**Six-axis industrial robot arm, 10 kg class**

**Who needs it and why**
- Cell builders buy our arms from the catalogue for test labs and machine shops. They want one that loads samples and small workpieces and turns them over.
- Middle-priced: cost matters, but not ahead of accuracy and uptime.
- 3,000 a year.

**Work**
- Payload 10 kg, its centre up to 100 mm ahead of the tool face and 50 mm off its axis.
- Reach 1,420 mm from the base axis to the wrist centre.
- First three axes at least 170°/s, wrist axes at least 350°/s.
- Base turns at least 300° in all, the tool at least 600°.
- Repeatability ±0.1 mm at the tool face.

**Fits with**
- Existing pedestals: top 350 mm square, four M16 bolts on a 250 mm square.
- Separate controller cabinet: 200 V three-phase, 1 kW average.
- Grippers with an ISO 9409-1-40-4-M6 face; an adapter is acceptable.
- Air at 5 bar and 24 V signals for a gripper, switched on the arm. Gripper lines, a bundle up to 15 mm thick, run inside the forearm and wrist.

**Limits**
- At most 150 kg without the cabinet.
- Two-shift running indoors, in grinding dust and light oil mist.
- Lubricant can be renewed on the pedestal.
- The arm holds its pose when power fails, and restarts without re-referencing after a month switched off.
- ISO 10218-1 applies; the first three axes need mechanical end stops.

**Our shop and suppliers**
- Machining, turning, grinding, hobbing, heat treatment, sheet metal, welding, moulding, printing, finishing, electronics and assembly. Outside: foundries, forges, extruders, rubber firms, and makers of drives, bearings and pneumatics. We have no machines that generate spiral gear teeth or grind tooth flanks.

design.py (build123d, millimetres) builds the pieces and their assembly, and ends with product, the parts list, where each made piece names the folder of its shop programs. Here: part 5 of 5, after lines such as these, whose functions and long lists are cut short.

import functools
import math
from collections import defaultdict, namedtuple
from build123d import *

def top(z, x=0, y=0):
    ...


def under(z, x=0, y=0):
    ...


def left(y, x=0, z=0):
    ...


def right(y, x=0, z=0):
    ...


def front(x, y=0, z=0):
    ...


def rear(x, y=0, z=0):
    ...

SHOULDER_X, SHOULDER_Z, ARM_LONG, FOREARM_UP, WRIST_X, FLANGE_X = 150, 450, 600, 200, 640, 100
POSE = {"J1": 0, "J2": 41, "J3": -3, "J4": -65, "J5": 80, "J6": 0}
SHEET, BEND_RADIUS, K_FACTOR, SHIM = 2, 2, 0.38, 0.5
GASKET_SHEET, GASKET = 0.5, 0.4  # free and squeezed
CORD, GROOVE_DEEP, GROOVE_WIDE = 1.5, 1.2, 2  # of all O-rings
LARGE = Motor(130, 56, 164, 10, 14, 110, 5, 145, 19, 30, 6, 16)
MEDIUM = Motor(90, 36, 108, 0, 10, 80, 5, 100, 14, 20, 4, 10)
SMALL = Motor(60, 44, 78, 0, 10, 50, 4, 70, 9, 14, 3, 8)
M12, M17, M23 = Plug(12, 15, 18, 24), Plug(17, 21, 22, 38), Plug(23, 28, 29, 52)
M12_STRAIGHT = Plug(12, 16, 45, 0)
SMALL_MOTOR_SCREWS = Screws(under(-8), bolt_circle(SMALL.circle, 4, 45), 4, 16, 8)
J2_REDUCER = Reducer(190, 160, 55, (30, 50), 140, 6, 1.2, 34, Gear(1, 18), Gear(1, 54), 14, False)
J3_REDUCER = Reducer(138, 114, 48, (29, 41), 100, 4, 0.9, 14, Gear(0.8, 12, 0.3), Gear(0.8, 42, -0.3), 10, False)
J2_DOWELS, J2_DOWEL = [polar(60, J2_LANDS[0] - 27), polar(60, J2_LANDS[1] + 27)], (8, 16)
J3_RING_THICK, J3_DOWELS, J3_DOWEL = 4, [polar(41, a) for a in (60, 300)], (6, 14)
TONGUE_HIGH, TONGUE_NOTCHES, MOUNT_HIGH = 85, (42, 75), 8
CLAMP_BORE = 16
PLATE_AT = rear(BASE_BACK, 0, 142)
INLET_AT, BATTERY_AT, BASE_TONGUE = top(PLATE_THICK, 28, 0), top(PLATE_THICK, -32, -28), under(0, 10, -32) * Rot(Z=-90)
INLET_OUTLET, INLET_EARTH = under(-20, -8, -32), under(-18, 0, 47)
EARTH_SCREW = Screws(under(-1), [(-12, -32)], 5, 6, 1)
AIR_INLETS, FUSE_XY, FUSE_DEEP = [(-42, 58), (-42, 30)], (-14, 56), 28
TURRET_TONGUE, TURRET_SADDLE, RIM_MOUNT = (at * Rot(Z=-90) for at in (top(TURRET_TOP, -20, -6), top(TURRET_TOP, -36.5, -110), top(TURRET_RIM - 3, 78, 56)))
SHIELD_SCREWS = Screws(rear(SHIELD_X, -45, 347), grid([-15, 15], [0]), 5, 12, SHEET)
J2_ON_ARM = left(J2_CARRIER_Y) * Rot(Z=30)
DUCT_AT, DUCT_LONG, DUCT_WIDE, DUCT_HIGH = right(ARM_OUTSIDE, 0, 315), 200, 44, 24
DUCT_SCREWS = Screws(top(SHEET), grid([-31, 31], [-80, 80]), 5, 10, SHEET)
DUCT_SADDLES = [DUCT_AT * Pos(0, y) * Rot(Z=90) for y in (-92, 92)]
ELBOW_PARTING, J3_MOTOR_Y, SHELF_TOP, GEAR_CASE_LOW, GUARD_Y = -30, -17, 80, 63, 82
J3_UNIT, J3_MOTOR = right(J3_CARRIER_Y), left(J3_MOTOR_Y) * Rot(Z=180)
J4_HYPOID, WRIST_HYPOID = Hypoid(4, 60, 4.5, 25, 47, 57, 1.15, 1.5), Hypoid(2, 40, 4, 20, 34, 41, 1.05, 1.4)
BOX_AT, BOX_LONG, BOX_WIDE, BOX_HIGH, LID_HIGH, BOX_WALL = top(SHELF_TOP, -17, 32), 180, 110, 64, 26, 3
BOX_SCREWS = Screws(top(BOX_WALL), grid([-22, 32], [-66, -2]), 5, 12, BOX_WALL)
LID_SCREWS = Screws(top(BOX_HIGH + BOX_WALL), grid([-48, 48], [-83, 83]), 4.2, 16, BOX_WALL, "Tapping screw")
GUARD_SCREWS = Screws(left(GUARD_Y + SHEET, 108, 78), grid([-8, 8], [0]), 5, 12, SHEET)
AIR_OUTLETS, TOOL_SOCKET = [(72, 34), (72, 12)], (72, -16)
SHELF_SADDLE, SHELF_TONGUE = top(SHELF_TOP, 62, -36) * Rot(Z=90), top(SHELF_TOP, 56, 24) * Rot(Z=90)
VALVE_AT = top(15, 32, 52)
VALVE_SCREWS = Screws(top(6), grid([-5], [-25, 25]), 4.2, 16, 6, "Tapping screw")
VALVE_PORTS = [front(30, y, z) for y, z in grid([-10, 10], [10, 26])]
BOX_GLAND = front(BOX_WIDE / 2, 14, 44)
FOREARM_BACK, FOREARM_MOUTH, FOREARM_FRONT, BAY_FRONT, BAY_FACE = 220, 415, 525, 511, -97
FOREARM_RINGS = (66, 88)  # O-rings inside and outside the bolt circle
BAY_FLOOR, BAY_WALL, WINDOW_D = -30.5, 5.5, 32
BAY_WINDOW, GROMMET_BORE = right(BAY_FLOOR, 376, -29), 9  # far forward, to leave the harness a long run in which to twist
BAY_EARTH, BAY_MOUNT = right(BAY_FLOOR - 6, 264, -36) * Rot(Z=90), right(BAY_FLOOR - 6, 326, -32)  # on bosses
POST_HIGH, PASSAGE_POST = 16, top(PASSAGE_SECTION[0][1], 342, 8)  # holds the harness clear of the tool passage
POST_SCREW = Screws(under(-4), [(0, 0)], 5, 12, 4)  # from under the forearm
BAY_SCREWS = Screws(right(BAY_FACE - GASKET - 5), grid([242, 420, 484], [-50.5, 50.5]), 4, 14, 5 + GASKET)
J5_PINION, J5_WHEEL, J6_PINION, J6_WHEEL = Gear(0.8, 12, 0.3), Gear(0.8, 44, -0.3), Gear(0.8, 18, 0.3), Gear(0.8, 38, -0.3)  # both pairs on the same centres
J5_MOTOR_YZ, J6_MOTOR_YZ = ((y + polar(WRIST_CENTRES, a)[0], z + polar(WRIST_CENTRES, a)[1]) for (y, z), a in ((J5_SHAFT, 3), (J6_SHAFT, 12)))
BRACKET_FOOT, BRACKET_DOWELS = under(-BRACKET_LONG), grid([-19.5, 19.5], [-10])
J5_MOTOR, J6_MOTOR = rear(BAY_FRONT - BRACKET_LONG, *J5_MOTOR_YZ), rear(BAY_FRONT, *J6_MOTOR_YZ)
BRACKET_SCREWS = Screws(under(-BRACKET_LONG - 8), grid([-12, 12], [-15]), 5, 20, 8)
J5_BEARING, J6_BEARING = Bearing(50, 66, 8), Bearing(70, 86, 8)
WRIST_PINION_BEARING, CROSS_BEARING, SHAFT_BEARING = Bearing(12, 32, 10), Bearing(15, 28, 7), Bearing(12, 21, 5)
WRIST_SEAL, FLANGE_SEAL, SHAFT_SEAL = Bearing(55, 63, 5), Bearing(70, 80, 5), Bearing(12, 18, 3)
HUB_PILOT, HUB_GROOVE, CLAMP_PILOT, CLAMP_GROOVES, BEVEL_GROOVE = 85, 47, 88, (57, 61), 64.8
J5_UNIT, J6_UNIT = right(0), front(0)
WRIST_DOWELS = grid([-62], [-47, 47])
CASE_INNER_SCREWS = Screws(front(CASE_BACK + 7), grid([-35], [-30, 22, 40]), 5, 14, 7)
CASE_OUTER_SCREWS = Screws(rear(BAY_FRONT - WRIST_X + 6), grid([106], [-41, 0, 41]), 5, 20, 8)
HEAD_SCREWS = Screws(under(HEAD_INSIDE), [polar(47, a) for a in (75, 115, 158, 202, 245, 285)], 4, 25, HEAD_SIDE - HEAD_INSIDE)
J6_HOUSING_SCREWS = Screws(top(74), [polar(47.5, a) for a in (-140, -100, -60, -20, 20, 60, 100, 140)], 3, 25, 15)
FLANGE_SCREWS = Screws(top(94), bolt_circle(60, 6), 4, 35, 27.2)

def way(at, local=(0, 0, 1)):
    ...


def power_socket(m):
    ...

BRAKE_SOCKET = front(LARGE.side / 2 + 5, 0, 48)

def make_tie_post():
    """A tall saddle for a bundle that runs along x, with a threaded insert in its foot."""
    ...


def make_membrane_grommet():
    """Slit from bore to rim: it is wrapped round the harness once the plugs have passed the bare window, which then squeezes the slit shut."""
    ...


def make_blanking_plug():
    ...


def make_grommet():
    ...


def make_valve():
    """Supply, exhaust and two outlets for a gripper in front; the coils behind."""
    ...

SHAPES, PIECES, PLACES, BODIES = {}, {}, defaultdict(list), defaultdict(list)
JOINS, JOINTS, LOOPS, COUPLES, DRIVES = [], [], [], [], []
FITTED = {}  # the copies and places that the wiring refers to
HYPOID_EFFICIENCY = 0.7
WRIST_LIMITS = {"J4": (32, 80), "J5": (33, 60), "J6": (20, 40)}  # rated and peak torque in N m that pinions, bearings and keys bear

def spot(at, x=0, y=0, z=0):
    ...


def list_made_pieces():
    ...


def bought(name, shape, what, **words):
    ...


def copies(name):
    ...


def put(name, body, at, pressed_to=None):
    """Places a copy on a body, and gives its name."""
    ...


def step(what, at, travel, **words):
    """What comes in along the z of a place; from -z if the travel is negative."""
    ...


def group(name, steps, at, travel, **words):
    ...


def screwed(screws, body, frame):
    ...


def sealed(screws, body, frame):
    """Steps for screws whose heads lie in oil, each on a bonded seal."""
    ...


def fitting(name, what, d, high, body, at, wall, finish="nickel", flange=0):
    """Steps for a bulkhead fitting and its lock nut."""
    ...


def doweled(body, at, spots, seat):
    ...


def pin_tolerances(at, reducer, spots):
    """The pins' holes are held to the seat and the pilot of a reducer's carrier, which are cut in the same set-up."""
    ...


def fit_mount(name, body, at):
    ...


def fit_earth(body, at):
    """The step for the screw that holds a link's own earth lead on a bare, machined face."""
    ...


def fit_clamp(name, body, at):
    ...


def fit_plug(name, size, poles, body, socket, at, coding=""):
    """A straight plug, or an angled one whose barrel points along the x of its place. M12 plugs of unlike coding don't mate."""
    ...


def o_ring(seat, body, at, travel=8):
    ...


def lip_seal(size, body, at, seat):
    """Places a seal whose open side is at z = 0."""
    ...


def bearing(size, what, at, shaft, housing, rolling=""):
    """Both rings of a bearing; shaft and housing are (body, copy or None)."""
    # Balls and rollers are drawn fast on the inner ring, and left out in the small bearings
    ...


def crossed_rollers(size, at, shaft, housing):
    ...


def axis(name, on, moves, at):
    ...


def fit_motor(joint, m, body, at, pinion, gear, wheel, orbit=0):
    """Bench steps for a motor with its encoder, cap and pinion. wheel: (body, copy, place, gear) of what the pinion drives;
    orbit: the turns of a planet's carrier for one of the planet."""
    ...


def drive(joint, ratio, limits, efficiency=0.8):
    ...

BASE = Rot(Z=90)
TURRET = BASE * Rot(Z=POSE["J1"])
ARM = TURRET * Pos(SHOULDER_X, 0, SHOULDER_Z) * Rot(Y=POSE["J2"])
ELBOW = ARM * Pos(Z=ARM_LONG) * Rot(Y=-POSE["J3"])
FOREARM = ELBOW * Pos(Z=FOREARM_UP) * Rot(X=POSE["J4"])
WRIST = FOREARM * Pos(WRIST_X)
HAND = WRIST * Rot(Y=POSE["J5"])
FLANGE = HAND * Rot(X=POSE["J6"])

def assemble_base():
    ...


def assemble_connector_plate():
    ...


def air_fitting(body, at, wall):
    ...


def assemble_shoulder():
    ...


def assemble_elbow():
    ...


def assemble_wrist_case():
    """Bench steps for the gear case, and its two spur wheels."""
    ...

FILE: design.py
def assemble_head():
    fixed, turning = HAND * J6_UNIT, FLANGE * J6_UNIT
    head, housing, flange = put("Wrist head", "head", HAND), put("J6 bearing housing", "head", fixed), put("Tool flange", "flange", turning)
    clamp = [{"put": [put("J6 clamp ring", "head", fixed)]}, *(o_ring(CLAMP_PILOT, "head", fixed * side(z)) for side, z in zip((under, top), CLAMP_GROOVES))]
    bevel = [{"put": [put("J6 bevel gear", "flange", turning)]}, o_ring(J6_BEARING.bore, "flange", turning * top(BEVEL_GROOVE))]
    output = [{"put": [flange]}, step(crossed_rollers(J6_BEARING, fixed * Pos(Z=63), ("flange", flange), ("head", housing)), fixed, -10),
              step(housing, fixed, 45), *group("J6 clamp", clamp, fixed, -10), *group("J6 bevel", bevel, fixed, -20),
              screwed(FLANGE_SCREWS, "flange", turning), step(lip_seal(FLANGE_SEAL, "head", fixed * top(88), housing), fixed, 15)]
    return [{"put": [head]}, step(lip_seal(WRIST_SEAL, "head", fixed * under(33), head), fixed, 35), *group("flange", output, fixed, 40), screwed(J6_HOUSING_SCREWS, "head", fixed)]


def assemble_forearm():
    forearm = put("Forearm", "forearm", FOREARM)
    axis("J5", "forearm", "head", WRIST * left(0))
    axis("J6", "head", "flange", HAND * front(0))
    case, j5_wheel, j6_wheel = assemble_wrist_case()
    j5, j6 = FOREARM * J5_MOTOR, FOREARM * J6_MOTOR
    j5_motor = fit_motor("J5", SMALL, "forearm", j5, "J5 drive shaft", J5_PINION, j5_wheel)
    j5_motor += [step(put("J5 motor bracket", "forearm", j5), j5, -150), screwed(SMALL_MOTOR_SCREWS, "forearm", j5)]
    j6_motor = fit_motor("J6", SMALL, "forearm", j6, "J6 motor pinion", J6_PINION, j6_wheel)
    hypoid = WRIST_HYPOID.teeth / WRIST_HYPOID.starts
    drive("J5", hypoid * J5_WHEEL.teeth / J5_PINION.teeth, WRIST_LIMITS["J5"], HYPOID_EFFICIENCY)
    drive("J6", hypoid * J6_WHEEL.teeth / J6_PINION.teeth, WRIST_LIMITS["J6"], HYPOID_EFFICIENCY)
    DRIVES[-1]["with"] = "J5"
    into_bay = [list(way(j5) * 36), list(way(j5, (90, 0, 0)))]
    steady = bearing(SHAFT_BEARING, "BEARING 6801", FOREARM * front(FOREARM_FRONT - 6, *J5_MOTOR_YZ), ("J5 rotor", None), ("forearm", forearm))
    JOINS.append([steady[0], "J5 drive shaft-1", "glue"])  # it slides on in anaerobic retaining compound, so no press force goes through the motor
    foot = FOREARM * PASSAGE_POST
    FITTED["J4 front"] = put(bought("Tie post", make_tie_post(), f"stand-off cable tie mount with brass insert M5, {POST_HIGH} high", material="PA6", finish="black plastic"), "forearm", foot), foot
    return [{"put": [forearm]}, {"put": [FITTED["J4 front"][0]], "path": [list(way(foot) * 10), list(way(foot, (100, 0, 0)))]}, screwed(POST_SCREW, "forearm", foot),
            {"group": "J6 motor", "steps": j6_motor}, {"put": ["@J6 motor"], "path": into_bay}, *sealed(SMALL_MOTOR_SCREWS, "forearm", j6),
            {"put": doweled("forearm", j5 * BRACKET_FOOT * under(0), [(x, -y) for x, y in BRACKET_DOWELS], forearm)["put"], "path": into_bay},
            {"group": "J5 motor", "steps": j5_motor}, {"put": ["@J5 motor"], "path": into_bay}, *sealed(BRACKET_SCREWS, "forearm", j5),
            step(lip_seal(SHAFT_SEAL, "forearm", FOREARM * rear(FOREARM_FRONT - 7, *J5_MOTOR_YZ), forearm), j5, -35), step(steady, j5, -30),
            *(o_ring(seat, "forearm", FOREARM * rear(FOREARM_BACK + GROOVE_DEEP / 2)) for seat in FOREARM_RINGS),
            fit_earth("forearm", FOREARM * BAY_EARTH), *fit_mount("bay tie", "forearm", FOREARM * BAY_MOUNT),
            doweled("forearm", FOREARM * front(FOREARM_FRONT), WRIST_DOWELS, forearm),
            # The case sits metal to metal on the forearm, in flange sealant that is not drawn
            *group("wrist case", case, j5, -30), screwed(CASE_INNER_SCREWS, "forearm", WRIST), screwed(CASE_OUTER_SCREWS, "forearm", WRIST),
            *group("head", assemble_head(), HAND * J5_UNIT, -25), screwed(HEAD_SCREWS, "head", HAND * J5_UNIT)]


def assemble_grommet():
    """It closes the forearm's window on the threaded harness, whose wires are blocked with sealant there."""
    what, at = f"split rubber membrane grommet for a hole of {WINDOW_D} and a bundle of {GROMMET_BORE}", FOREARM * BAY_WINDOW
    return [step(put(bought("Membrane grommet", make_membrane_grommet(), what, material="rubber NBR", finish="black rubber"), "forearm", at, "Forearm-1"), at, 12)]


def assemble_plugs():
    steps = []
    for joint, encoder, power in (("J1", 0, -90), ("J2", 0, 0), ("J3", -90, 0), ("J4", 180, 0), ("J5", 140, 0), ("J6", 115, 0)):  # how each barrel is turned
        m, at, body, frame, socket, mouth = (FITTED[joint][word] for word in ("motor", "at", "body", "frame", "socket", "mouth"))
        size, coding = {LARGE: (M23, ""), MEDIUM: (M17, ""), SMALL: (M12_STRAIGHT, "M")}[m]
        steps += [fit_plug(joint + " power", size, 6, body, frame, at * power_socket(m) * Pos(Z=1) * Rot(Z=power), coding),
                  fit_plug(joint + " encoder", M12, 8, body, socket, mouth * Pos(Z=4) * Rot(Z=encoder), "X")]
        if m is LARGE:
            steps.append(fit_plug(joint + " brake", M12, 3, body, frame, at * BRAKE_SOCKET * Pos(Z=1), "S"))
    return steps


def assemble_clamps():
    """Both ends of the loops round J2 and J3."""
    return [*fit_clamp("turret", "turret", TURRET * TURRET_SADDLE), *fit_clamp("arm low", "upper arm", ARM * DUCT_SADDLES[0]),
            *fit_clamp("arm high", "upper arm", ARM * DUCT_SADDLES[1]), *fit_clamp("shelf", "elbow", ELBOW * SHELF_SADDLE)]

def assemble_covers():
    bay, duct, box, side = FOREARM * right(BAY_FACE), ARM * DUCT_AT, ELBOW * BOX_AT, ELBOW * left(GUARD_Y + SHEET)
    guard = [{"put": [put("Motor guard", "elbow", ELBOW)]}]
    for x, z in AIR_OUTLETS:
        guard += air_fitting("elbow", side * Pos(x, -z), SHEET)
    guard += fitting("Tool socket", "M12 panel socket, A-coded, 8 poles", 12, 11, "elbow", side * Pos(TOOL_SOCKET[0], -TOOL_SOCKET[1]), SHEET)
    guard.append(fit_plug("tool plug", M12, 8, "elbow", "Tool socket-1", side * Pos(TOOL_SOCKET[0], -TOOL_SOCKET[1], 4) * Rot(Z=-20), "A"))
    valve = bought("Solenoid valve", make_valve(), "5/2 double solenoid valve 24 V 1 W, push-in ports for 4 mm hose", material="aluminium", finish="aluminium", grams=170)
    grommet = bought("Grommet", make_grommet(), "rubber grommet 4 x 8 x 3", material="rubber NBR", finish="black rubber")
    valve_box = [{"put": [put("Valve box", "elbow", box)]}, {"put": [put(valve, "elbow", box * VALVE_AT)], "path": [list(way(box, (-14, 0, 0))), list(way(box) * 60)]},
                 screwed(VALVE_SCREWS, "elbow", box * VALVE_AT), step(put(grommet, "elbow", box * BOX_GLAND), box * BOX_GLAND, 8)]
    blank = bought("Blanking plug", make_blanking_plug(), "push-in blanking plug, 4 mm", material="PA6", finish="black plastic")
    valve_box.append(step([put(blank, "elbow", box * VALVE_AT * port, "Solenoid valve-1") for port in VALVE_PORTS[:2]], box * BOX_GLAND, 14))
    end_seal = put("Forearm end seal", "forearm", FOREARM * rear(BAY_FRONT, BAY_FACE) * Rot(Z=-90))
    JOINS.append([end_seal, "Forearm-1", "glue"])
    return [step(put("Forearm gasket", "forearm", bay), bay, 20), step(end_seal, bay, 20),
            step(put("Forearm cover", "forearm", bay * Pos(Z=GASKET)), bay, 20), screwed(BAY_SCREWS, "forearm", FOREARM),
            *group("guard", guard, side, 110), screwed(GUARD_SCREWS, "elbow", ELBOW),
            step(put("Cable duct", "upper arm", duct), duct, 45), screwed(DUCT_SCREWS, "upper arm", duct),
            step(put("Cable shield", "turret", TURRET), TURRET * SHIELD_SCREWS.seat, 110), screwed(SHIELD_SCREWS, "turret", TURRET),
            *group("valve box", valve_box, box, 20), screwed(BOX_SCREWS, "elbow", box),
            step(put("Valve box lid", "elbow", box * Pos(Z=BOX_HIGH)), box, 20), screwed(LID_SCREWS, "elbow", box)]


# ======== Wiring ========
ENCODER_CORES = [("+5V", "red", 0.04), ("GND", "black", 0.04), ("BAT", "yellow", 0.001), ("A", "white", 0.01), ("B", "blue", 0.01), ("SCREEN", "grey", 0)]  # A and B are one twisted pair
PHASES = [("U", "red"), ("V", "white"), ("W", "black")]
# Contacts for the phases, and for the brake. The earth wire goes to each power plug's leading contact PE, which is bonded to its shell.
CONTACTS = {LARGE: ((1, 2, 6), (1, 3)),  # M23 5+PE: 1, 2, PE, 4, 5, 6; the brake's own plug is M12 S-coded: 1, 3, PE
            MEDIUM: ((1, 2, 3), (4, 5)),  # M17 5+PE: 1 to 5, PE
            SMALL: ((1, 2, 3), (4, 5))}  # M12 M-coded, IEC 61076-2-111: 1 to 5, PE
LINK_EARTHS = [body + " earth" for body in ("turret", "upper arm", "elbow", "forearm")]
MOTOR_WIRE = {LARGE: ("AWG18", 7), MEDIUM: ("AWG20", 3), SMALL: ("AWG22", 1.2)}
TOOL_CORES = [("+24V", "white", 0.3), ("0V", "brown", 0.3), ("RO1", "green", 0.05), ("RO2", "yellow", 0.05), ("RI1", "grey", 0.01), ("RI2", "pink", 0.01), ("HBK", "blue", 0.01)]
HOSE = {"kind": "PU hose", "d": 4}


def end(on, by, at, **words):
    """A socket or terminal whose lead leaves along the z of its place."""
    return {"on": on, "by": by, "at": spot(at), "out": list(way(at)), "row": list(way(at, (0, 1, 0))), **words}


def loose(frame, point, along, **words):
    return {"at": spot(frame, *point), "along": list(way(frame, along).normalized()), **words}


def on_tongue(name, notch, d):
    copy, at = FITTED[name]
    return loose(at, (0, d / 2, TONGUE_NOTCHES[notch]), (0, 0, 1), tie=copy)


def on_mount(name, d, high=MOUNT_HIGH):
    copy, at = FITTED[name]
    return loose(at, (0, 0, high + d / 2), (1, 0, 0), tie=copy)


def in_clamp(name):
    copy, at = FITTED[name]
    return loose(at, (0, 0, CLAMP_BORE / 2 + 2), (1, 0, 0), by=copy, after=copy)


def fitting_end(name, number, by, outside=False):
    at = PLACES[name][number - 1]
    return end(f"{name}-{number}", by, at * (top(14) if outside else under(-11)), pitch=1.4)


def via(frame, *points):
    return [spot(frame, *point) for point in points]


def covered(cover, *run):
    return {"via": list(run), "cover": cover}


def encoder_wires(source, target):
    return [[net, f"{source}.{pin}", f"{target}.{pin}", f"AWG28 PTFE {colour}", amps] for pin, (net, colour, amps) in enumerate(ENCODER_CORES, 1)]


def pigtail(joint):
    """From the socket in an encoder cap to the board under it."""
    m, cap, board, socket, mouth = (FITTED[joint][word] for word in ("motor", "end", "board", "socket", "mouth"))
    long, *loop = (60, (-14, 4, 26), (-12, 16, 26), (-3, 14, 27), (-9, 5, 28)) if m is SMALL else (75, (12, 18, 25), (-8, 18, 27))
    return {"name": joint + " encoder lead", "after": board, "ends": {"socket": end(socket, "solder", mouth * under(-11), pitch=1.4), "board": {"board": board, "ref": "J1"}},
            "runs": [covered("twisted", "socket", long, *via(cap, *loop), "board")], "wires": encoder_wires("socket", "board")}


def main_harness():
    plate, duct = BASE * PLATE_AT, ARM * DUCT_AT
    ends = {"inlet": end("Power inlet-1", "heavy-duty", plate * INLET_AT * INLET_OUTLET, drawn="Inlet insert-1", fitted_in_place=True, amps=10, mm2=1.5),
            "inlet earth": end("Inlet insert-1", "ferrule", plate * INLET_AT * INLET_EARTH),
            "earth": end(FITTED["earth"], "ring M5", plate * EARTH_SCREW.seat * Pos(*EARTH_SCREW.spots[0], -1) * left(0), row=list(-way(plate))),
            "cells": end("Battery box-1", "solder", plate * BATTERY_AT * under(0), pitch=6),
            "fuse": end("Fuse holder-1", "solder", PLACES["Fuse holder"][0] * under(-FUSE_DEEP), pitch=5),
            **{name: FITTED[name] for name in LINK_EARTHS},
            **{net + " splice": loose(BASE, (6, y, 92), (-1, 0.5, 0.3), by="splice") for net, y in (("GND", -56), ("BAT", -42))},
            "PE splice": loose(BASE, (-96, -36, 82), (1, 0.35, 0.7), by="splice"),
            "tool": fitting_end("Tool socket", 1, "solder"),
            **{name: fitting_end("Air fitting", k, "fitting") for k, name in enumerate(("air in 1", "air in 2", "air out 1", "air out 2"), 1)}}
    pins, signal_pins = iter(range(1, 37)), iter(range(61, 109))  # four empty rows part power from signals
    wires = [*(["PE", "PE splice.1", to, "1.5 mm2 green-yellow"] for to in ("inlet earth.1", "earth.1")),
             *(["PE", "PE splice.1", name + ".1", "AWG18 PTFE green-yellow"] for name in LINK_EARTHS),
             ["CELLS", "cells.1", "fuse.1", "AWG24 red", 0.01], ["BAT", "fuse.2", "BAT splice.1", "AWG24 red", 0.01], ["GND", "cells.2", "GND splice.1", "AWG24 black", 0.01]]
    cables = [{"kind": "7x0.14 robot cable", "d": 4, "from": "inlet", "to": "tool",
               "cores": [[net, str(next(signal_pins)), str(pin), colour, amps] for pin, (net, colour, amps) in enumerate(TOOL_CORES, 1)]},
              *({**HOSE, "from": f"air in {k}", "to": f"air out {k}"} for k in (1, 2))]
    for joint in POSE:
        m, (power, brake, encoder) = FITTED[joint]["motor"], (f"{joint} {word}" for word in ("power", "brake", "encoder"))
        ends |= {name: FITTED[name] | {"keyed": "by coding, reach and label"} for name in (power, brake, encoder) if name in FITTED}
        (size, amps), (phase_pins, brake_pins) = MOTOR_WIRE[m], CONTACTS[m]
        wires += [[f"{joint} {net}", f"inlet.{next(pins)}", f"{power}.{pin}", f"{size} PTFE 600 V {colour}", amps] for pin, (net, colour) in zip(phase_pins, PHASES)]
        wires.append(["PE", "PE splice.1", f"{power}.PE", f"{size} PTFE 600 V green-yellow"])
        wires += [[f"{joint} BK{k}", f"inlet.{next(pins)}", f"{brake if m is LARGE else power}.{pin}", "AWG22 PTFE 600 V brown", 0.3] for k, pin in enumerate(brake_pins, 1)]
        cores = [[net, str(next(signal_pins)), str(pin), colour, amps] for pin, (net, colour, amps) in enumerate(ENCODER_CORES, 1)]
        if FITTED[joint]["body"] == "forearm":  # J4 twists too far for a thick jacket: loose fine wires, and one thin screened pair
            wires += [[net, f"inlet.{contact}", f"{encoder}.{pin}", f"AWG26 PTFE {colour}", amps] for net, contact, pin, colour, amps in cores[:3]]
            cables.append({"kind": "1x2x0.14 screened PTFE robot cable", "d": 2.8, "from": "inlet", "to": encoder, "cores": cores[3:]})
        else:
            cables.append({"kind": "3x2x0.14 screened robot cable", "d": 4, "from": "inlet", "to": encoder, "cores": cores})
        wires += [[net, f"{net} splice.1", f"inlet.{contact}", f"AWG26 PTFE {colour}", 0.001] for net, contact, _, colour, _ in cores if net in ("BAT", "GND")]
    holds = {"base": on_tongue("base", 1, 18.5) | {"after": "@connector plate"}, "base fork": loose(BASE, (0, 0, 68), (0, 0, 1)),
             "J1 fork": loose(TURRET, (-97, 22, 398), (-0.3, 0.7, -0.6), body="turret"), "J2 fork": loose(TURRET, (62, 3, 392), (0.15, 0.2, -1), body="turret"),
             "J1 top": on_tongue("J1 top", 1, 18.5), "rim": on_mount("rim", 7), **{name: in_clamp(name) for name in ("turret", "arm low", "arm high", "shelf")},
             "arm middle": loose(duct, (0, 0, DUCT_HIGH - SHEET - CLAMP_BORE / 2), (0, 1, 0), tie="Cable duct-1", after="Cable duct-1"),
             "J4 rear": on_tongue("J4 rear", 0, 8.5), "elbow fork": loose(ELBOW, (68, 54, 72), (0, 0.3, -1), body="elbow"),
             "J4 front": on_mount("J4 front", 8.5, POST_HIGH), "bay tie": on_mount("bay tie", 6.5),
             "bay": loose(FOREARM * BAY_WINDOW, (0, 0, -BAY_WALL / 2), (0, 0, 1), by="Membrane grommet-1", after="Membrane grommet-1")}
    runs = [covered("sleeve", "inlet", 61, "base", 255, *via(BASE, (0, -24, 112), (36, -24, 112), (62, -21, 101), (71, -16, 76), (61, -10, 50), (35, -5, 40), (10, -1, 48)), "base fork"),
            ["inlet earth", 126, *via(BASE, (-98, -34, 165), (-100, -32, 130)), "base"], ["earth", 124, *via(BASE, (-110, 6, 140)), "base"], ["cells", 115, *via(BASE, (-98, 18, 124)), "base"],
            ["fuse", 135, "base"], ["PE splice", 56, "base"], *([net + " splice", 75, "base"] for net in ("GND", "BAT")),
            ["turret earth", 70, "turret"], ["upper arm earth", 60, "arm low"], ["elbow earth", 55, "shelf"], ["forearm earth", 55, "bay tie"],
            ["air in 1", 170, *via(BASE, (-92, 40, 180), (-102, 10, 130)), "base"], ["air in 2", 150, *via(BASE, (-98, 38, 150), (-104, 8, 116)), "base"],
            covered("braid", "base fork", 364, *via(BASE, (0, 0, 190), (0, 0, 260), (0, 0, 345)), "J1 top"),
            covered("sleeve", "J1 top", 155, *via(TURRET, (-45, 4, 462), (-85, 8, 430)), "J1 fork"),
            covered("sleeve", "J1 fork", 120, *via(TURRET, (-118, 55, 378)), "J1 power"), covered("sleeve", "J1 fork", 41, "J1 brake"),
            covered("blue sleeve", "J1 top", 180, *via(TURRET, (-40, 4, 490), (-68, 22, 535)), "J1 encoder"),
            covered("sleeve", "J1 top", 165, *via(TURRET, (22, 2, 468)), "J2 fork", 95, "rim"),
            covered("sleeve", "rim", 49, "J2 power"), covered("sleeve", "J2 fork", 85, *via(TURRET, (80, 3, 362)), "J2 brake"),
            ["rim", 145, *via(TURRET, (78, 110, 350), (98, 146, 380)), "J2 encoder"],
            covered("grey sleeve", "J1 top", 225, *via(TURRET, (-30, -25, 470), (-52, -52, 420), (-40, -68, 375)), "turret"),
            covered("grey sleeve", "turret", 580, *via(TURRET, (0, -185, 340), (110, -215, 340), (200, -205, 470)), "arm low"),
            covered("grey sleeve", "arm low", 93, "arm middle", 93, "arm high"),
            covered("grey sleeve", "arm high", 515, *via(ARM, (0, -190, 560), (20, -160, 700), (50, -100, 715)), "shelf"),
            covered("sleeve", "shelf", 110, *via(ELBOW, (68, 30, 98)), "elbow fork"),
            covered("sleeve", "elbow fork", 170, *via(ELBOW, (40, 58, 54), (-30, 54, 66)), "J3 power"),
            ["elbow fork", 200, *via(ELBOW, (40, 64, 53), (-40, 66, 56), (-64, 68, 25)), "J3 encoder"],
            covered("sleeve", "elbow fork", 150, *via(ELBOW, (86, 60, 0), (96, 62, -27)), "J4 power"),
            ["elbow fork", 140, *via(ELBOW, (76, 40, 10), (78, 46, -32)), "J4 encoder"],
            ["elbow fork", 50, "air out 1"], ["elbow fork", 80, *via(ELBOW, (66, 52, 30)), "air out 2"], ["elbow fork", 110, *via(ELBOW, (62, 50, 5)), "tool"],
            covered("sleeve", "shelf", 80, "J4 rear"),
            covered("braid", "J4 rear", 360, *via(ELBOW, (50, 22, 162), (72, 10, 193), (110, 0, 199)), *via(FOREARM, (215, 0, 0), (270, 2, -8)), "J4 front", 56, "bay"),
            covered("sleeve", "bay", 64, "bay tie", 125, *via(FOREARM, (290, -66, -36), (264, -88, -30), (260, -92, -12)), "J5 encoder"),
            covered("sleeve", "bay tie", 110, *via(FOREARM, (296, -66, -28), (294, -92, -12)), "J5 power"),
            covered("sleeve", "bay", 90, *via(FOREARM, (366, -76, -32)), "J6 encoder"), covered("sleeve", "bay", 135, *via(FOREARM, (380, -80, -40), (405, -101, -40)), "J6 power")]
    return {"name": "Robot harness", "after": "Lip seal 58-1", "ends": ends, "holds": holds, "runs": runs, "wires": wires, "cables": cables}


def valve_harness():
    """The loop of two hoses and a cable from the sockets on the guard to the valve."""
    valve = ELBOW * BOX_AT * VALVE_AT
    ends = {"plug": FITTED["tool plug"], "coils": end("Solenoid valve-1", "ferrule", valve * right(-14, -33, 24), pitch=3.5),
            **{f"air {k}": fitting_end("Air fitting", k + 2, "fitting", True) for k in (1, 2)},
            **{f"port {k}": end("Solenoid valve-1", "fitting", valve * VALVE_PORTS[k + 1]) for k in (1, 2)}}
    holds = {"low tie": loose(ELBOW, (150, 110, 38), (1, 0, 0.3), body="elbow"), "high tie": loose(ELBOW, (125, 94, 122), (-1, 0, 0), body="elbow")}
    runs = [["plug", 80, "low tie"], ["air 1", 95, *via(ELBOW, (95, 120, 33)), "low tie"], ["air 2", 100, *via(ELBOW, (95, 120, 18)), "low tie"],
            covered("ties", "low tie", 260, *via(ELBOW, (225, 104, 66), (245, 100, 98), (205, 96, 122)), "high tie"),
            ["high tie", 85, "port 1"], ["high tie", 85, "port 2"], ["high tie", 205, *via(ELBOW * BOX_AT * BOX_GLAND, (0, 0, 12), (0, 0, -12), (-6, 0, -62)), "coils"]]
    cables = [{**HOSE, "kind": f"{colour} PU hose", "from": f"air {k}", "to": f"port {k}"} for k, colour in ((1, "white"), (2, "orange"))]
    cables.append({"kind": "3x0.14 cable", "d": 4, "from": "plug", "to": "coils",
                   "cores": [[net, str(pin + 1), str(pin), colour, amps] for pin, (net, colour, amps) in enumerate(TOOL_CORES[1:4], 1)]})
    return {"name": "Valve lines", "after": "@valve box", "ends": ends, "holds": holds, "runs": runs, "cables": cables}


if __name__ == "__main__":
    list_made_pieces()
    order = assemble_base() + assemble_shoulder() + assemble_elbow() + assemble_grommet() + assemble_connector_plate() + assemble_plugs() + assemble_clamps() + assemble_covers()
    assembly = Compound(children=[
        *copies("Base"),  # Base
        *copies("Turret"),  # Turret
        *copies("Cable tube"),  # Cable tube
        *copies("Centre gear"),  # Centre gear
        *copies("Magnet holder"),  # Magnet holder
        *copies("Encoder board"),  # Encoder board
        *copies("J1 input gear"),  # J1 input gear
        *copies("Motor end plate"),  # Motor end plate
        *copies("Encoder cap"),  # Encoder cap
        *copies("Stop pin"),  # Stop pin
        *copies("Bumper pin"),  # Bumper pin
        *copies("Bumper"),  # Bumper
        *copies("Cable bracket"),  # Cable bracket
        *copies("J2 input gear"),  # J2 input gear
        *copies("Upper arm"),  # Upper arm
        *copies("J2 clamp plate"),  # J2 clamp plate
        *copies("Elbow housing"),  # Elbow housing
        *copies("J4 spindle"),  # J4 spindle
        *copies("J4 ring gear"),  # J4 ring gear
        *copies("J4 hypoid pinion"),  # J4 hypoid pinion
        *copies("J4 pinion retainer"),  # J4 pinion retainer
        *copies("J4 wheel"),  # J4 wheel
        *copies("J4 bearing cap"),  # J4 bearing cap
        *copies("J4 rear cover"),  # J4 rear cover
        *copies("Motor pinion"),  # Motor pinion
        *copies("Small encoder cap"),  # Small encoder cap
        *copies("J4 motor plate"),  # J4 motor plate
        *copies("J4 gasket"),  # J4 gasket
        *copies("J3 input gear"),  # J3 input gear
        *copies("J3 clamp ring"),  # J3 clamp ring
        *copies("Forearm"),  # Forearm
        *copies("Wrist case"),  # Wrist case
        *copies("J5 hub"),  # J5 hub
        *copies("Cross shaft"),  # Cross shaft
        *copies("Cross shaft spacer"),  # Cross shaft spacer
        *copies("J5 ring gear"),  # J5 ring gear
        *copies("J6 ring gear"),  # J6 ring gear
        *copies("J5 bearing retainer"),  # J5 bearing retainer
        *copies("Wrist hypoid pinion"),  # Wrist hypoid pinion
        *copies("Pinion spacer"),  # Pinion spacer
        *copies("Pinion outer spacer"),  # Pinion outer spacer
        *copies("Wrist pinion retainer"),  # Wrist pinion retainer
        *copies("J5 wheel"),  # J5 wheel
        *copies("J6 wheel"),  # J6 wheel
        *copies("End washer"),  # End washer
        *copies("Wrist gasket"),  # Wrist gasket
        *copies("Wrist cover"),  # Wrist cover
        *copies("J5 drive shaft"),  # J5 drive shaft
        *copies("J5 motor bracket"),  # J5 motor bracket
        *copies("J6 motor pinion"),  # J6 motor pinion
        *copies("Wrist head"),  # Wrist head
        *copies("J6 bearing housing"),  # J6 bearing housing
        *copies("Tool flange"),  # Tool flange
        *copies("J6 clamp ring"),  # J6 clamp ring
        *copies("J6 bevel gear"),  # J6 bevel gear
        *copies("Connector plate"),  # Connector plate
        *copies("Motor guard"),  # Motor guard
        *copies("Valve box"),  # Valve box
        *copies("Forearm end seal"),  # Forearm end seal
        *copies("Forearm gasket"),  # Forearm gasket
        *copies("Forearm cover"),  # Forearm cover
        *copies("Cable duct"),  # Cable duct
        *copies("Cable shield"),  # Cable shield
        *copies("Valve box lid"),  # Valve box lid
        *copies("J1 reducer case"),  # J1 reducer case
        *copies("J1 reducer carrier"),  # J1 reducer carrier
        *copies("J1 reducer outer race"),  # J1 reducer outer race
        *copies("J1 reducer inner race"),  # J1 reducer inner race
        *copies("J1 reducer crank"),  # J1 reducer crank
        *copies("J1 reducer disc"),  # J1 reducer disc
        *copies("O-ring 200"),  # O-ring 200
        *copies("O-ring 44"),  # O-ring 44
        *copies("Bearing 40x52 inner ring"),  # Bearing 40x52 inner ring
        *copies("Bearing 40x52 outer ring"),  # Bearing 40x52 outer ring
        *copies("Circlip"),  # Circlip
        *copies("Snap ring"),  # Snap ring
        *copies("Lip seal 40"),  # Lip seal 40
        *copies("Large motor frame"),  # Large motor frame
        *copies("Large motor rotor"),  # Large motor rotor
        *copies("Large motor stator"),  # Large motor stator
        *copies("Large motor brake"),  # Large motor brake
        *copies("Large motor brake disc"),  # Large motor brake disc
        *copies("Large motor bearing"),  # Large motor bearing
        *copies("Large motor oil seal"),  # Large motor oil seal
        *copies("Encoder magnet"),  # Encoder magnet
        *copies("Cap screw 2.5x6"),  # Cap screw 2.5x6
        *copies("O-ring 110"),  # O-ring 110
        *copies("O-ring 82"),  # O-ring 82
        *copies("Cap screw 4x14"),  # Cap screw 4x14
        *copies("Encoder socket"),  # Encoder socket
        *copies("Lock nut 12"),  # Lock nut 12
        *copies("Cap screw 3x30"),  # Cap screw 3x30
        *copies("Key 6x16"),  # Key 6x16
        *copies("Countersunk screw 6x16"),  # Countersunk screw 6x16
        *copies("Oil plug 10"),  # Oil plug 10
        *copies("O-ring 11"),  # O-ring 11
        *copies("Taper plug"),  # Taper plug
        *copies("Cap screw 4x10"),  # Cap screw 4x10
        *copies("Cap screw 10x30"),  # Cap screw 10x30
        *copies("Heavy washer 8"),  # Heavy washer 8
        *copies("Cap screw 8x35"),  # Cap screw 8x35
        *copies("Cap screw 8x30"),  # Cap screw 8x30
        *copies("Cap screw 4x8"),  # Cap screw 4x8
        *copies("Tie mount"),  # Tie mount
        *copies("Cap screw 8x25"),  # Cap screw 8x25
        *copies("J2 reducer case"),  # J2 reducer case
        *copies("J2 reducer carrier"),  # J2 reducer carrier
        *copies("J2 reducer outer race"),  # J2 reducer outer race
        *copies("J2 reducer inner race"),  # J2 reducer inner race
        *copies("J2 reducer crank"),  # J2 reducer crank
        *copies("J2 reducer disc"),  # J2 reducer disc
        *copies("O-ring 160"),  # O-ring 160
        *copies("O-ring 136"),  # O-ring 136
        *copies("Cap screw 6x50"),  # Cap screw 6x50
        *copies("Cap screw 5x8"),  # Cap screw 5x8
        *copies("Cap screw 6x25"),  # Cap screw 6x25
        *copies("Oil plug 6"),  # Oil plug 6
        *copies("Diamond pin 8x16"),  # Diamond pin 8x16
        *copies("Bearing 90x130 inner ring"),  # Bearing 90x130 inner ring
        *copies("Bearing 90x130 outer ring"),  # Bearing 90x130 outer ring
        *copies("Bearing 17x40 cone"),  # Bearing 17x40 cone
        *copies("Bearing 17x40 cone spacer"),  # Bearing 17x40 cone spacer
        *copies("Bearing 17x40 cup"),  # Bearing 17x40 cup
        *copies("Bearing 17x40 cup spacer"),  # Bearing 17x40 cup spacer
        *copies("Cap screw 4x12"),  # Cap screw 4x12
        *copies("Key 3x10"),  # Key 3x10
        *copies("Wheel nut"),  # Wheel nut
        *copies("Shim 91"),  # Shim 91
        *copies("Shim 60"),  # Shim 60
        *copies("Cap screw 5x16"),  # Cap screw 5x16
        *copies("O-ring 130"),  # O-ring 130
        *copies("Lip seal 100"),  # Lip seal 100
        *copies("Small motor frame"),  # Small motor frame
        *copies("Small motor rotor"),  # Small motor rotor
        *copies("Small motor stator"),  # Small motor stator
        *copies("Small motor brake"),  # Small motor brake
        *copies("Small motor brake disc"),  # Small motor brake disc
        *copies("Small motor bearing"),  # Small motor bearing
        *copies("Small motor oil seal"),  # Small motor oil seal
        *copies("O-ring 50"),  # O-ring 50
        *copies("O-ring 56"),  # O-ring 56
        *copies("Cap screw 3x8"),  # Cap screw 3x8
        *copies("Key 3x8"),  # Key 3x8
        *copies("Countersunk screw 3x25"),  # Countersunk screw 3x25
        *copies("Sealing washer 4"),  # Sealing washer 4
        *copies("Dowel 4x12"),  # Dowel 4x12
        *copies("Cap screw 5x20"),  # Cap screw 5x20
        *copies("Sight glass"),  # Sight glass
        *copies("Diamond pin 6x14"),  # Diamond pin 6x14
        *copies("J3 reducer case"),  # J3 reducer case
        *copies("J3 reducer carrier"),  # J3 reducer carrier
        *copies("J3 reducer outer race"),  # J3 reducer outer race
        *copies("J3 reducer inner race"),  # J3 reducer inner race
        *copies("J3 reducer crank"),  # J3 reducer crank
        *copies("J3 reducer disc"),  # J3 reducer disc
        *copies("O-ring 114"),  # O-ring 114
        *copies("O-ring 96"),  # O-ring 96
        *copies("Medium motor frame"),  # Medium motor frame
        *copies("Medium motor rotor"),  # Medium motor rotor
        *copies("Medium motor stator"),  # Medium motor stator
        *copies("Medium motor brake"),  # Medium motor brake
        *copies("Medium motor brake disc"),  # Medium motor brake disc
        *copies("Medium motor bearing"),  # Medium motor bearing
        *copies("Medium motor oil seal"),  # Medium motor oil seal
        *copies("O-ring 80"),  # O-ring 80
        *copies("Cap screw 3x20"),  # Cap screw 3x20
        *copies("Key 4x10"),  # Key 4x10
        *copies("Cap screw 4x30"),  # Cap screw 4x30
        *copies("Cap screw 5x22"),  # Cap screw 5x22
        *copies("Cap screw 6x20"),  # Cap screw 6x20
        *copies("Bearing 15x28 inner ring"),  # Bearing 15x28 inner ring
        *copies("Bearing 15x28 outer ring"),  # Bearing 15x28 outer ring
        *copies("Bearing 50x66 inner ring"),  # Bearing 50x66 inner ring
        *copies("Bearing 50x66 outer ring"),  # Bearing 50x66 outer ring
        *copies("Countersunk screw 4x10"),  # Countersunk screw 4x10
        *copies("O-ring 85"),  # O-ring 85
        *copies("Lip seal 55"),  # Lip seal 55
        *copies("Shim 50"),  # Shim 50
        *copies("Countersunk screw 4x16"),  # Countersunk screw 4x16
        *copies("Shim 15"),  # Shim 15
        *copies("Shim 14"),  # Shim 14
        *copies("Key 5x20"),  # Key 5x20
        *copies("Bearing 12x32 inner ring"),  # Bearing 12x32 inner ring
        *copies("Bearing 12x32 outer ring"),  # Bearing 12x32 outer ring
        *copies("Countersunk screw 5x16"),  # Countersunk screw 5x16
        *copies("Bearing 20x32 inner ring"),  # Bearing 20x32 inner ring
        *copies("Bearing 20x32 outer ring"),  # Bearing 20x32 outer ring
        *copies("Countersunk screw 3x14"),  # Countersunk screw 3x14
        *copies("Set screw 4x4"),  # Set screw 4x4
        *copies("Cap screw 4x16"),  # Cap screw 4x16
        *copies("Bearing 12x21 inner ring"),  # Bearing 12x21 inner ring
        *copies("Bearing 12x21 outer ring"),  # Bearing 12x21 outer ring
        *copies("Tie post"),  # Tie post
        *copies("Membrane grommet"),  # Membrane grommet
        *copies("Sealing washer 5"),  # Sealing washer 5
        *copies("Lip seal 12"),  # Lip seal 12
        *copies("O-ring 66"),  # O-ring 66
        *copies("O-ring 88"),  # O-ring 88
        *copies("Cap screw 5x14"),  # Cap screw 5x14
        *copies("O-ring 70"),  # O-ring 70
        *copies("Bearing 70x86 inner ring"),  # Bearing 70x86 inner ring
        *copies("Bearing 70x86 outer ring"),  # Bearing 70x86 outer ring
        *copies("Cap screw 4x35"),  # Cap screw 4x35
        *copies("Lip seal 70"),  # Lip seal 70
        *copies("Cap screw 3x25"),  # Cap screw 3x25
        *copies("Cap screw 4x25"),  # Cap screw 4x25
        *copies("Cap screw 5x50"),  # Cap screw 5x50
        *copies("O-ring 100"),  # O-ring 100
        *copies("Cap screw 5x12"),  # Cap screw 5x12
        *copies("Lip seal 58"),  # Lip seal 58
        *copies("Power inlet"),  # Power inlet
        *copies("Inlet insert"),  # Inlet insert
        *copies("Battery box"),  # Battery box
        *copies("Cell"),  # Cell
        *copies("Battery lid"),  # Battery lid
        *copies("Cap screw 4x40"),  # Cap screw 4x40
        *copies("Air fitting"),  # Air fitting
        *copies("Lock nut 10"),  # Lock nut 10
        *copies("Fuse holder"),  # Fuse holder
        *copies("Cap screw 5x6"),  # Cap screw 5x6
        *copies("Plug M23 6-pole"),  # Plug M23 6-pole
        *copies("Plug M12 X-coded 8-pole"),  # Plug M12 X-coded 8-pole
        *copies("Plug M12 S-coded 3-pole"),  # Plug M12 S-coded 3-pole
        *copies("Plug M17 6-pole"),  # Plug M17 6-pole
        *copies("Plug M12 M-coded 6-pole"),  # Plug M12 M-coded 6-pole
        *copies("Cable clamp"),  # Cable clamp
        *copies("Tool socket"),  # Tool socket
        *copies("Plug M12 A-coded 8-pole"),  # Plug M12 A-coded 8-pole
        *copies("Solenoid valve"),  # Solenoid valve
        *copies("Tapping screw 4.2x16"),  # Tapping screw 4.2x16
        *copies("Grommet"),  # Grommet
        *copies("Blanking plug"),  # Blanking plug
        *copies("Cap screw 5x10"),  # Cap screw 5x10
    ])
    product = {
        "name": "Six-axis hollow-wrist industrial robot, 10 kg",
        "yearly": 3000,
        "pieces": PIECES,
        "bodies": BODIES,
        "joins": JOINS,
        "tolerances": {"Upper arm": pin_tolerances(J2_ON_ARM, J2_REDUCER, J2_DOWELS), "Elbow housing": pin_tolerances(J3_UNIT, J3_REDUCER, J3_DOWELS)},
        "joints": JOINTS,
        "loops": LOOPS,
        "couples": COUPLES,
        "drives": DRIVES,
        "tools": [{"on": "Tool flange-1", "at": spot(FLANGE, FLANGE_X), "payload_kg": 10}],
        "order": order,
        # Rails, all but the cells' 6 V from the controller's cabinet through the power inlet:
        #   200 V three-phase from one servo amplifier an axis: J1 and J2 7 A on AWG18, J3 3 A on AWG20, J4 to J6 1.2 A on AWG22, each with its earth wire
        #   90 V dc from the brake relays, 0.3 A a brake on AWG22; the cabinet's stop circuit cuts amplifiers and brakes, and springs close the brakes
        #   5 V, 40 mA to each encoder board, with its RS-485 pair, whose screen goes from its inlet contact to the motor's frame
        #   Earth from the inlet's leading contact to the connector plate, turret, upper arm, elbow and forearm, and to the PE contact of each motor
        #   6 V from the cells in the base, fused at 0.5 A, keeps the count at 6 uA a board
        #   24 V, 0.3 A and five signals to the tool socket, and from there to the valve; two air lines, supply at 5 bar and exhaust
        "harnesses": [main_harness(), valve_harness(), *(pigtail(joint) for joint in POSE)],
        "stands": False,
        "mounted": ["Base-1"],
        "spec": {"grams": 130000, "volts": 200, "watts": 1000,
                 "flows": [{"of": "air", "bar": 5, "in": spot(PLACES["Air fitting"][k], z=10), "out": spot(PLACES["Air fitting"][k + 2], z=10), "bore": 2} for k in (0, 1)]},
        "show": [{"move": dict(zip(POSE, angles)), "seconds": seconds} for angles, seconds in (
            ((0, -40, 5, 65, -20, 0), 1.3),
            ((90, -40, 5, 65, -80, -180), 1.2),
            ((90, -10, 20, 65, -94, -180), 0.8),
            ((90, -50, 0, 65, -74, 190), 1),
            ((-40, -50, 0, 154, 0, 180), 1.3),
            ((0, 0, 0, 0, 0, 0), 1.4))],
    }
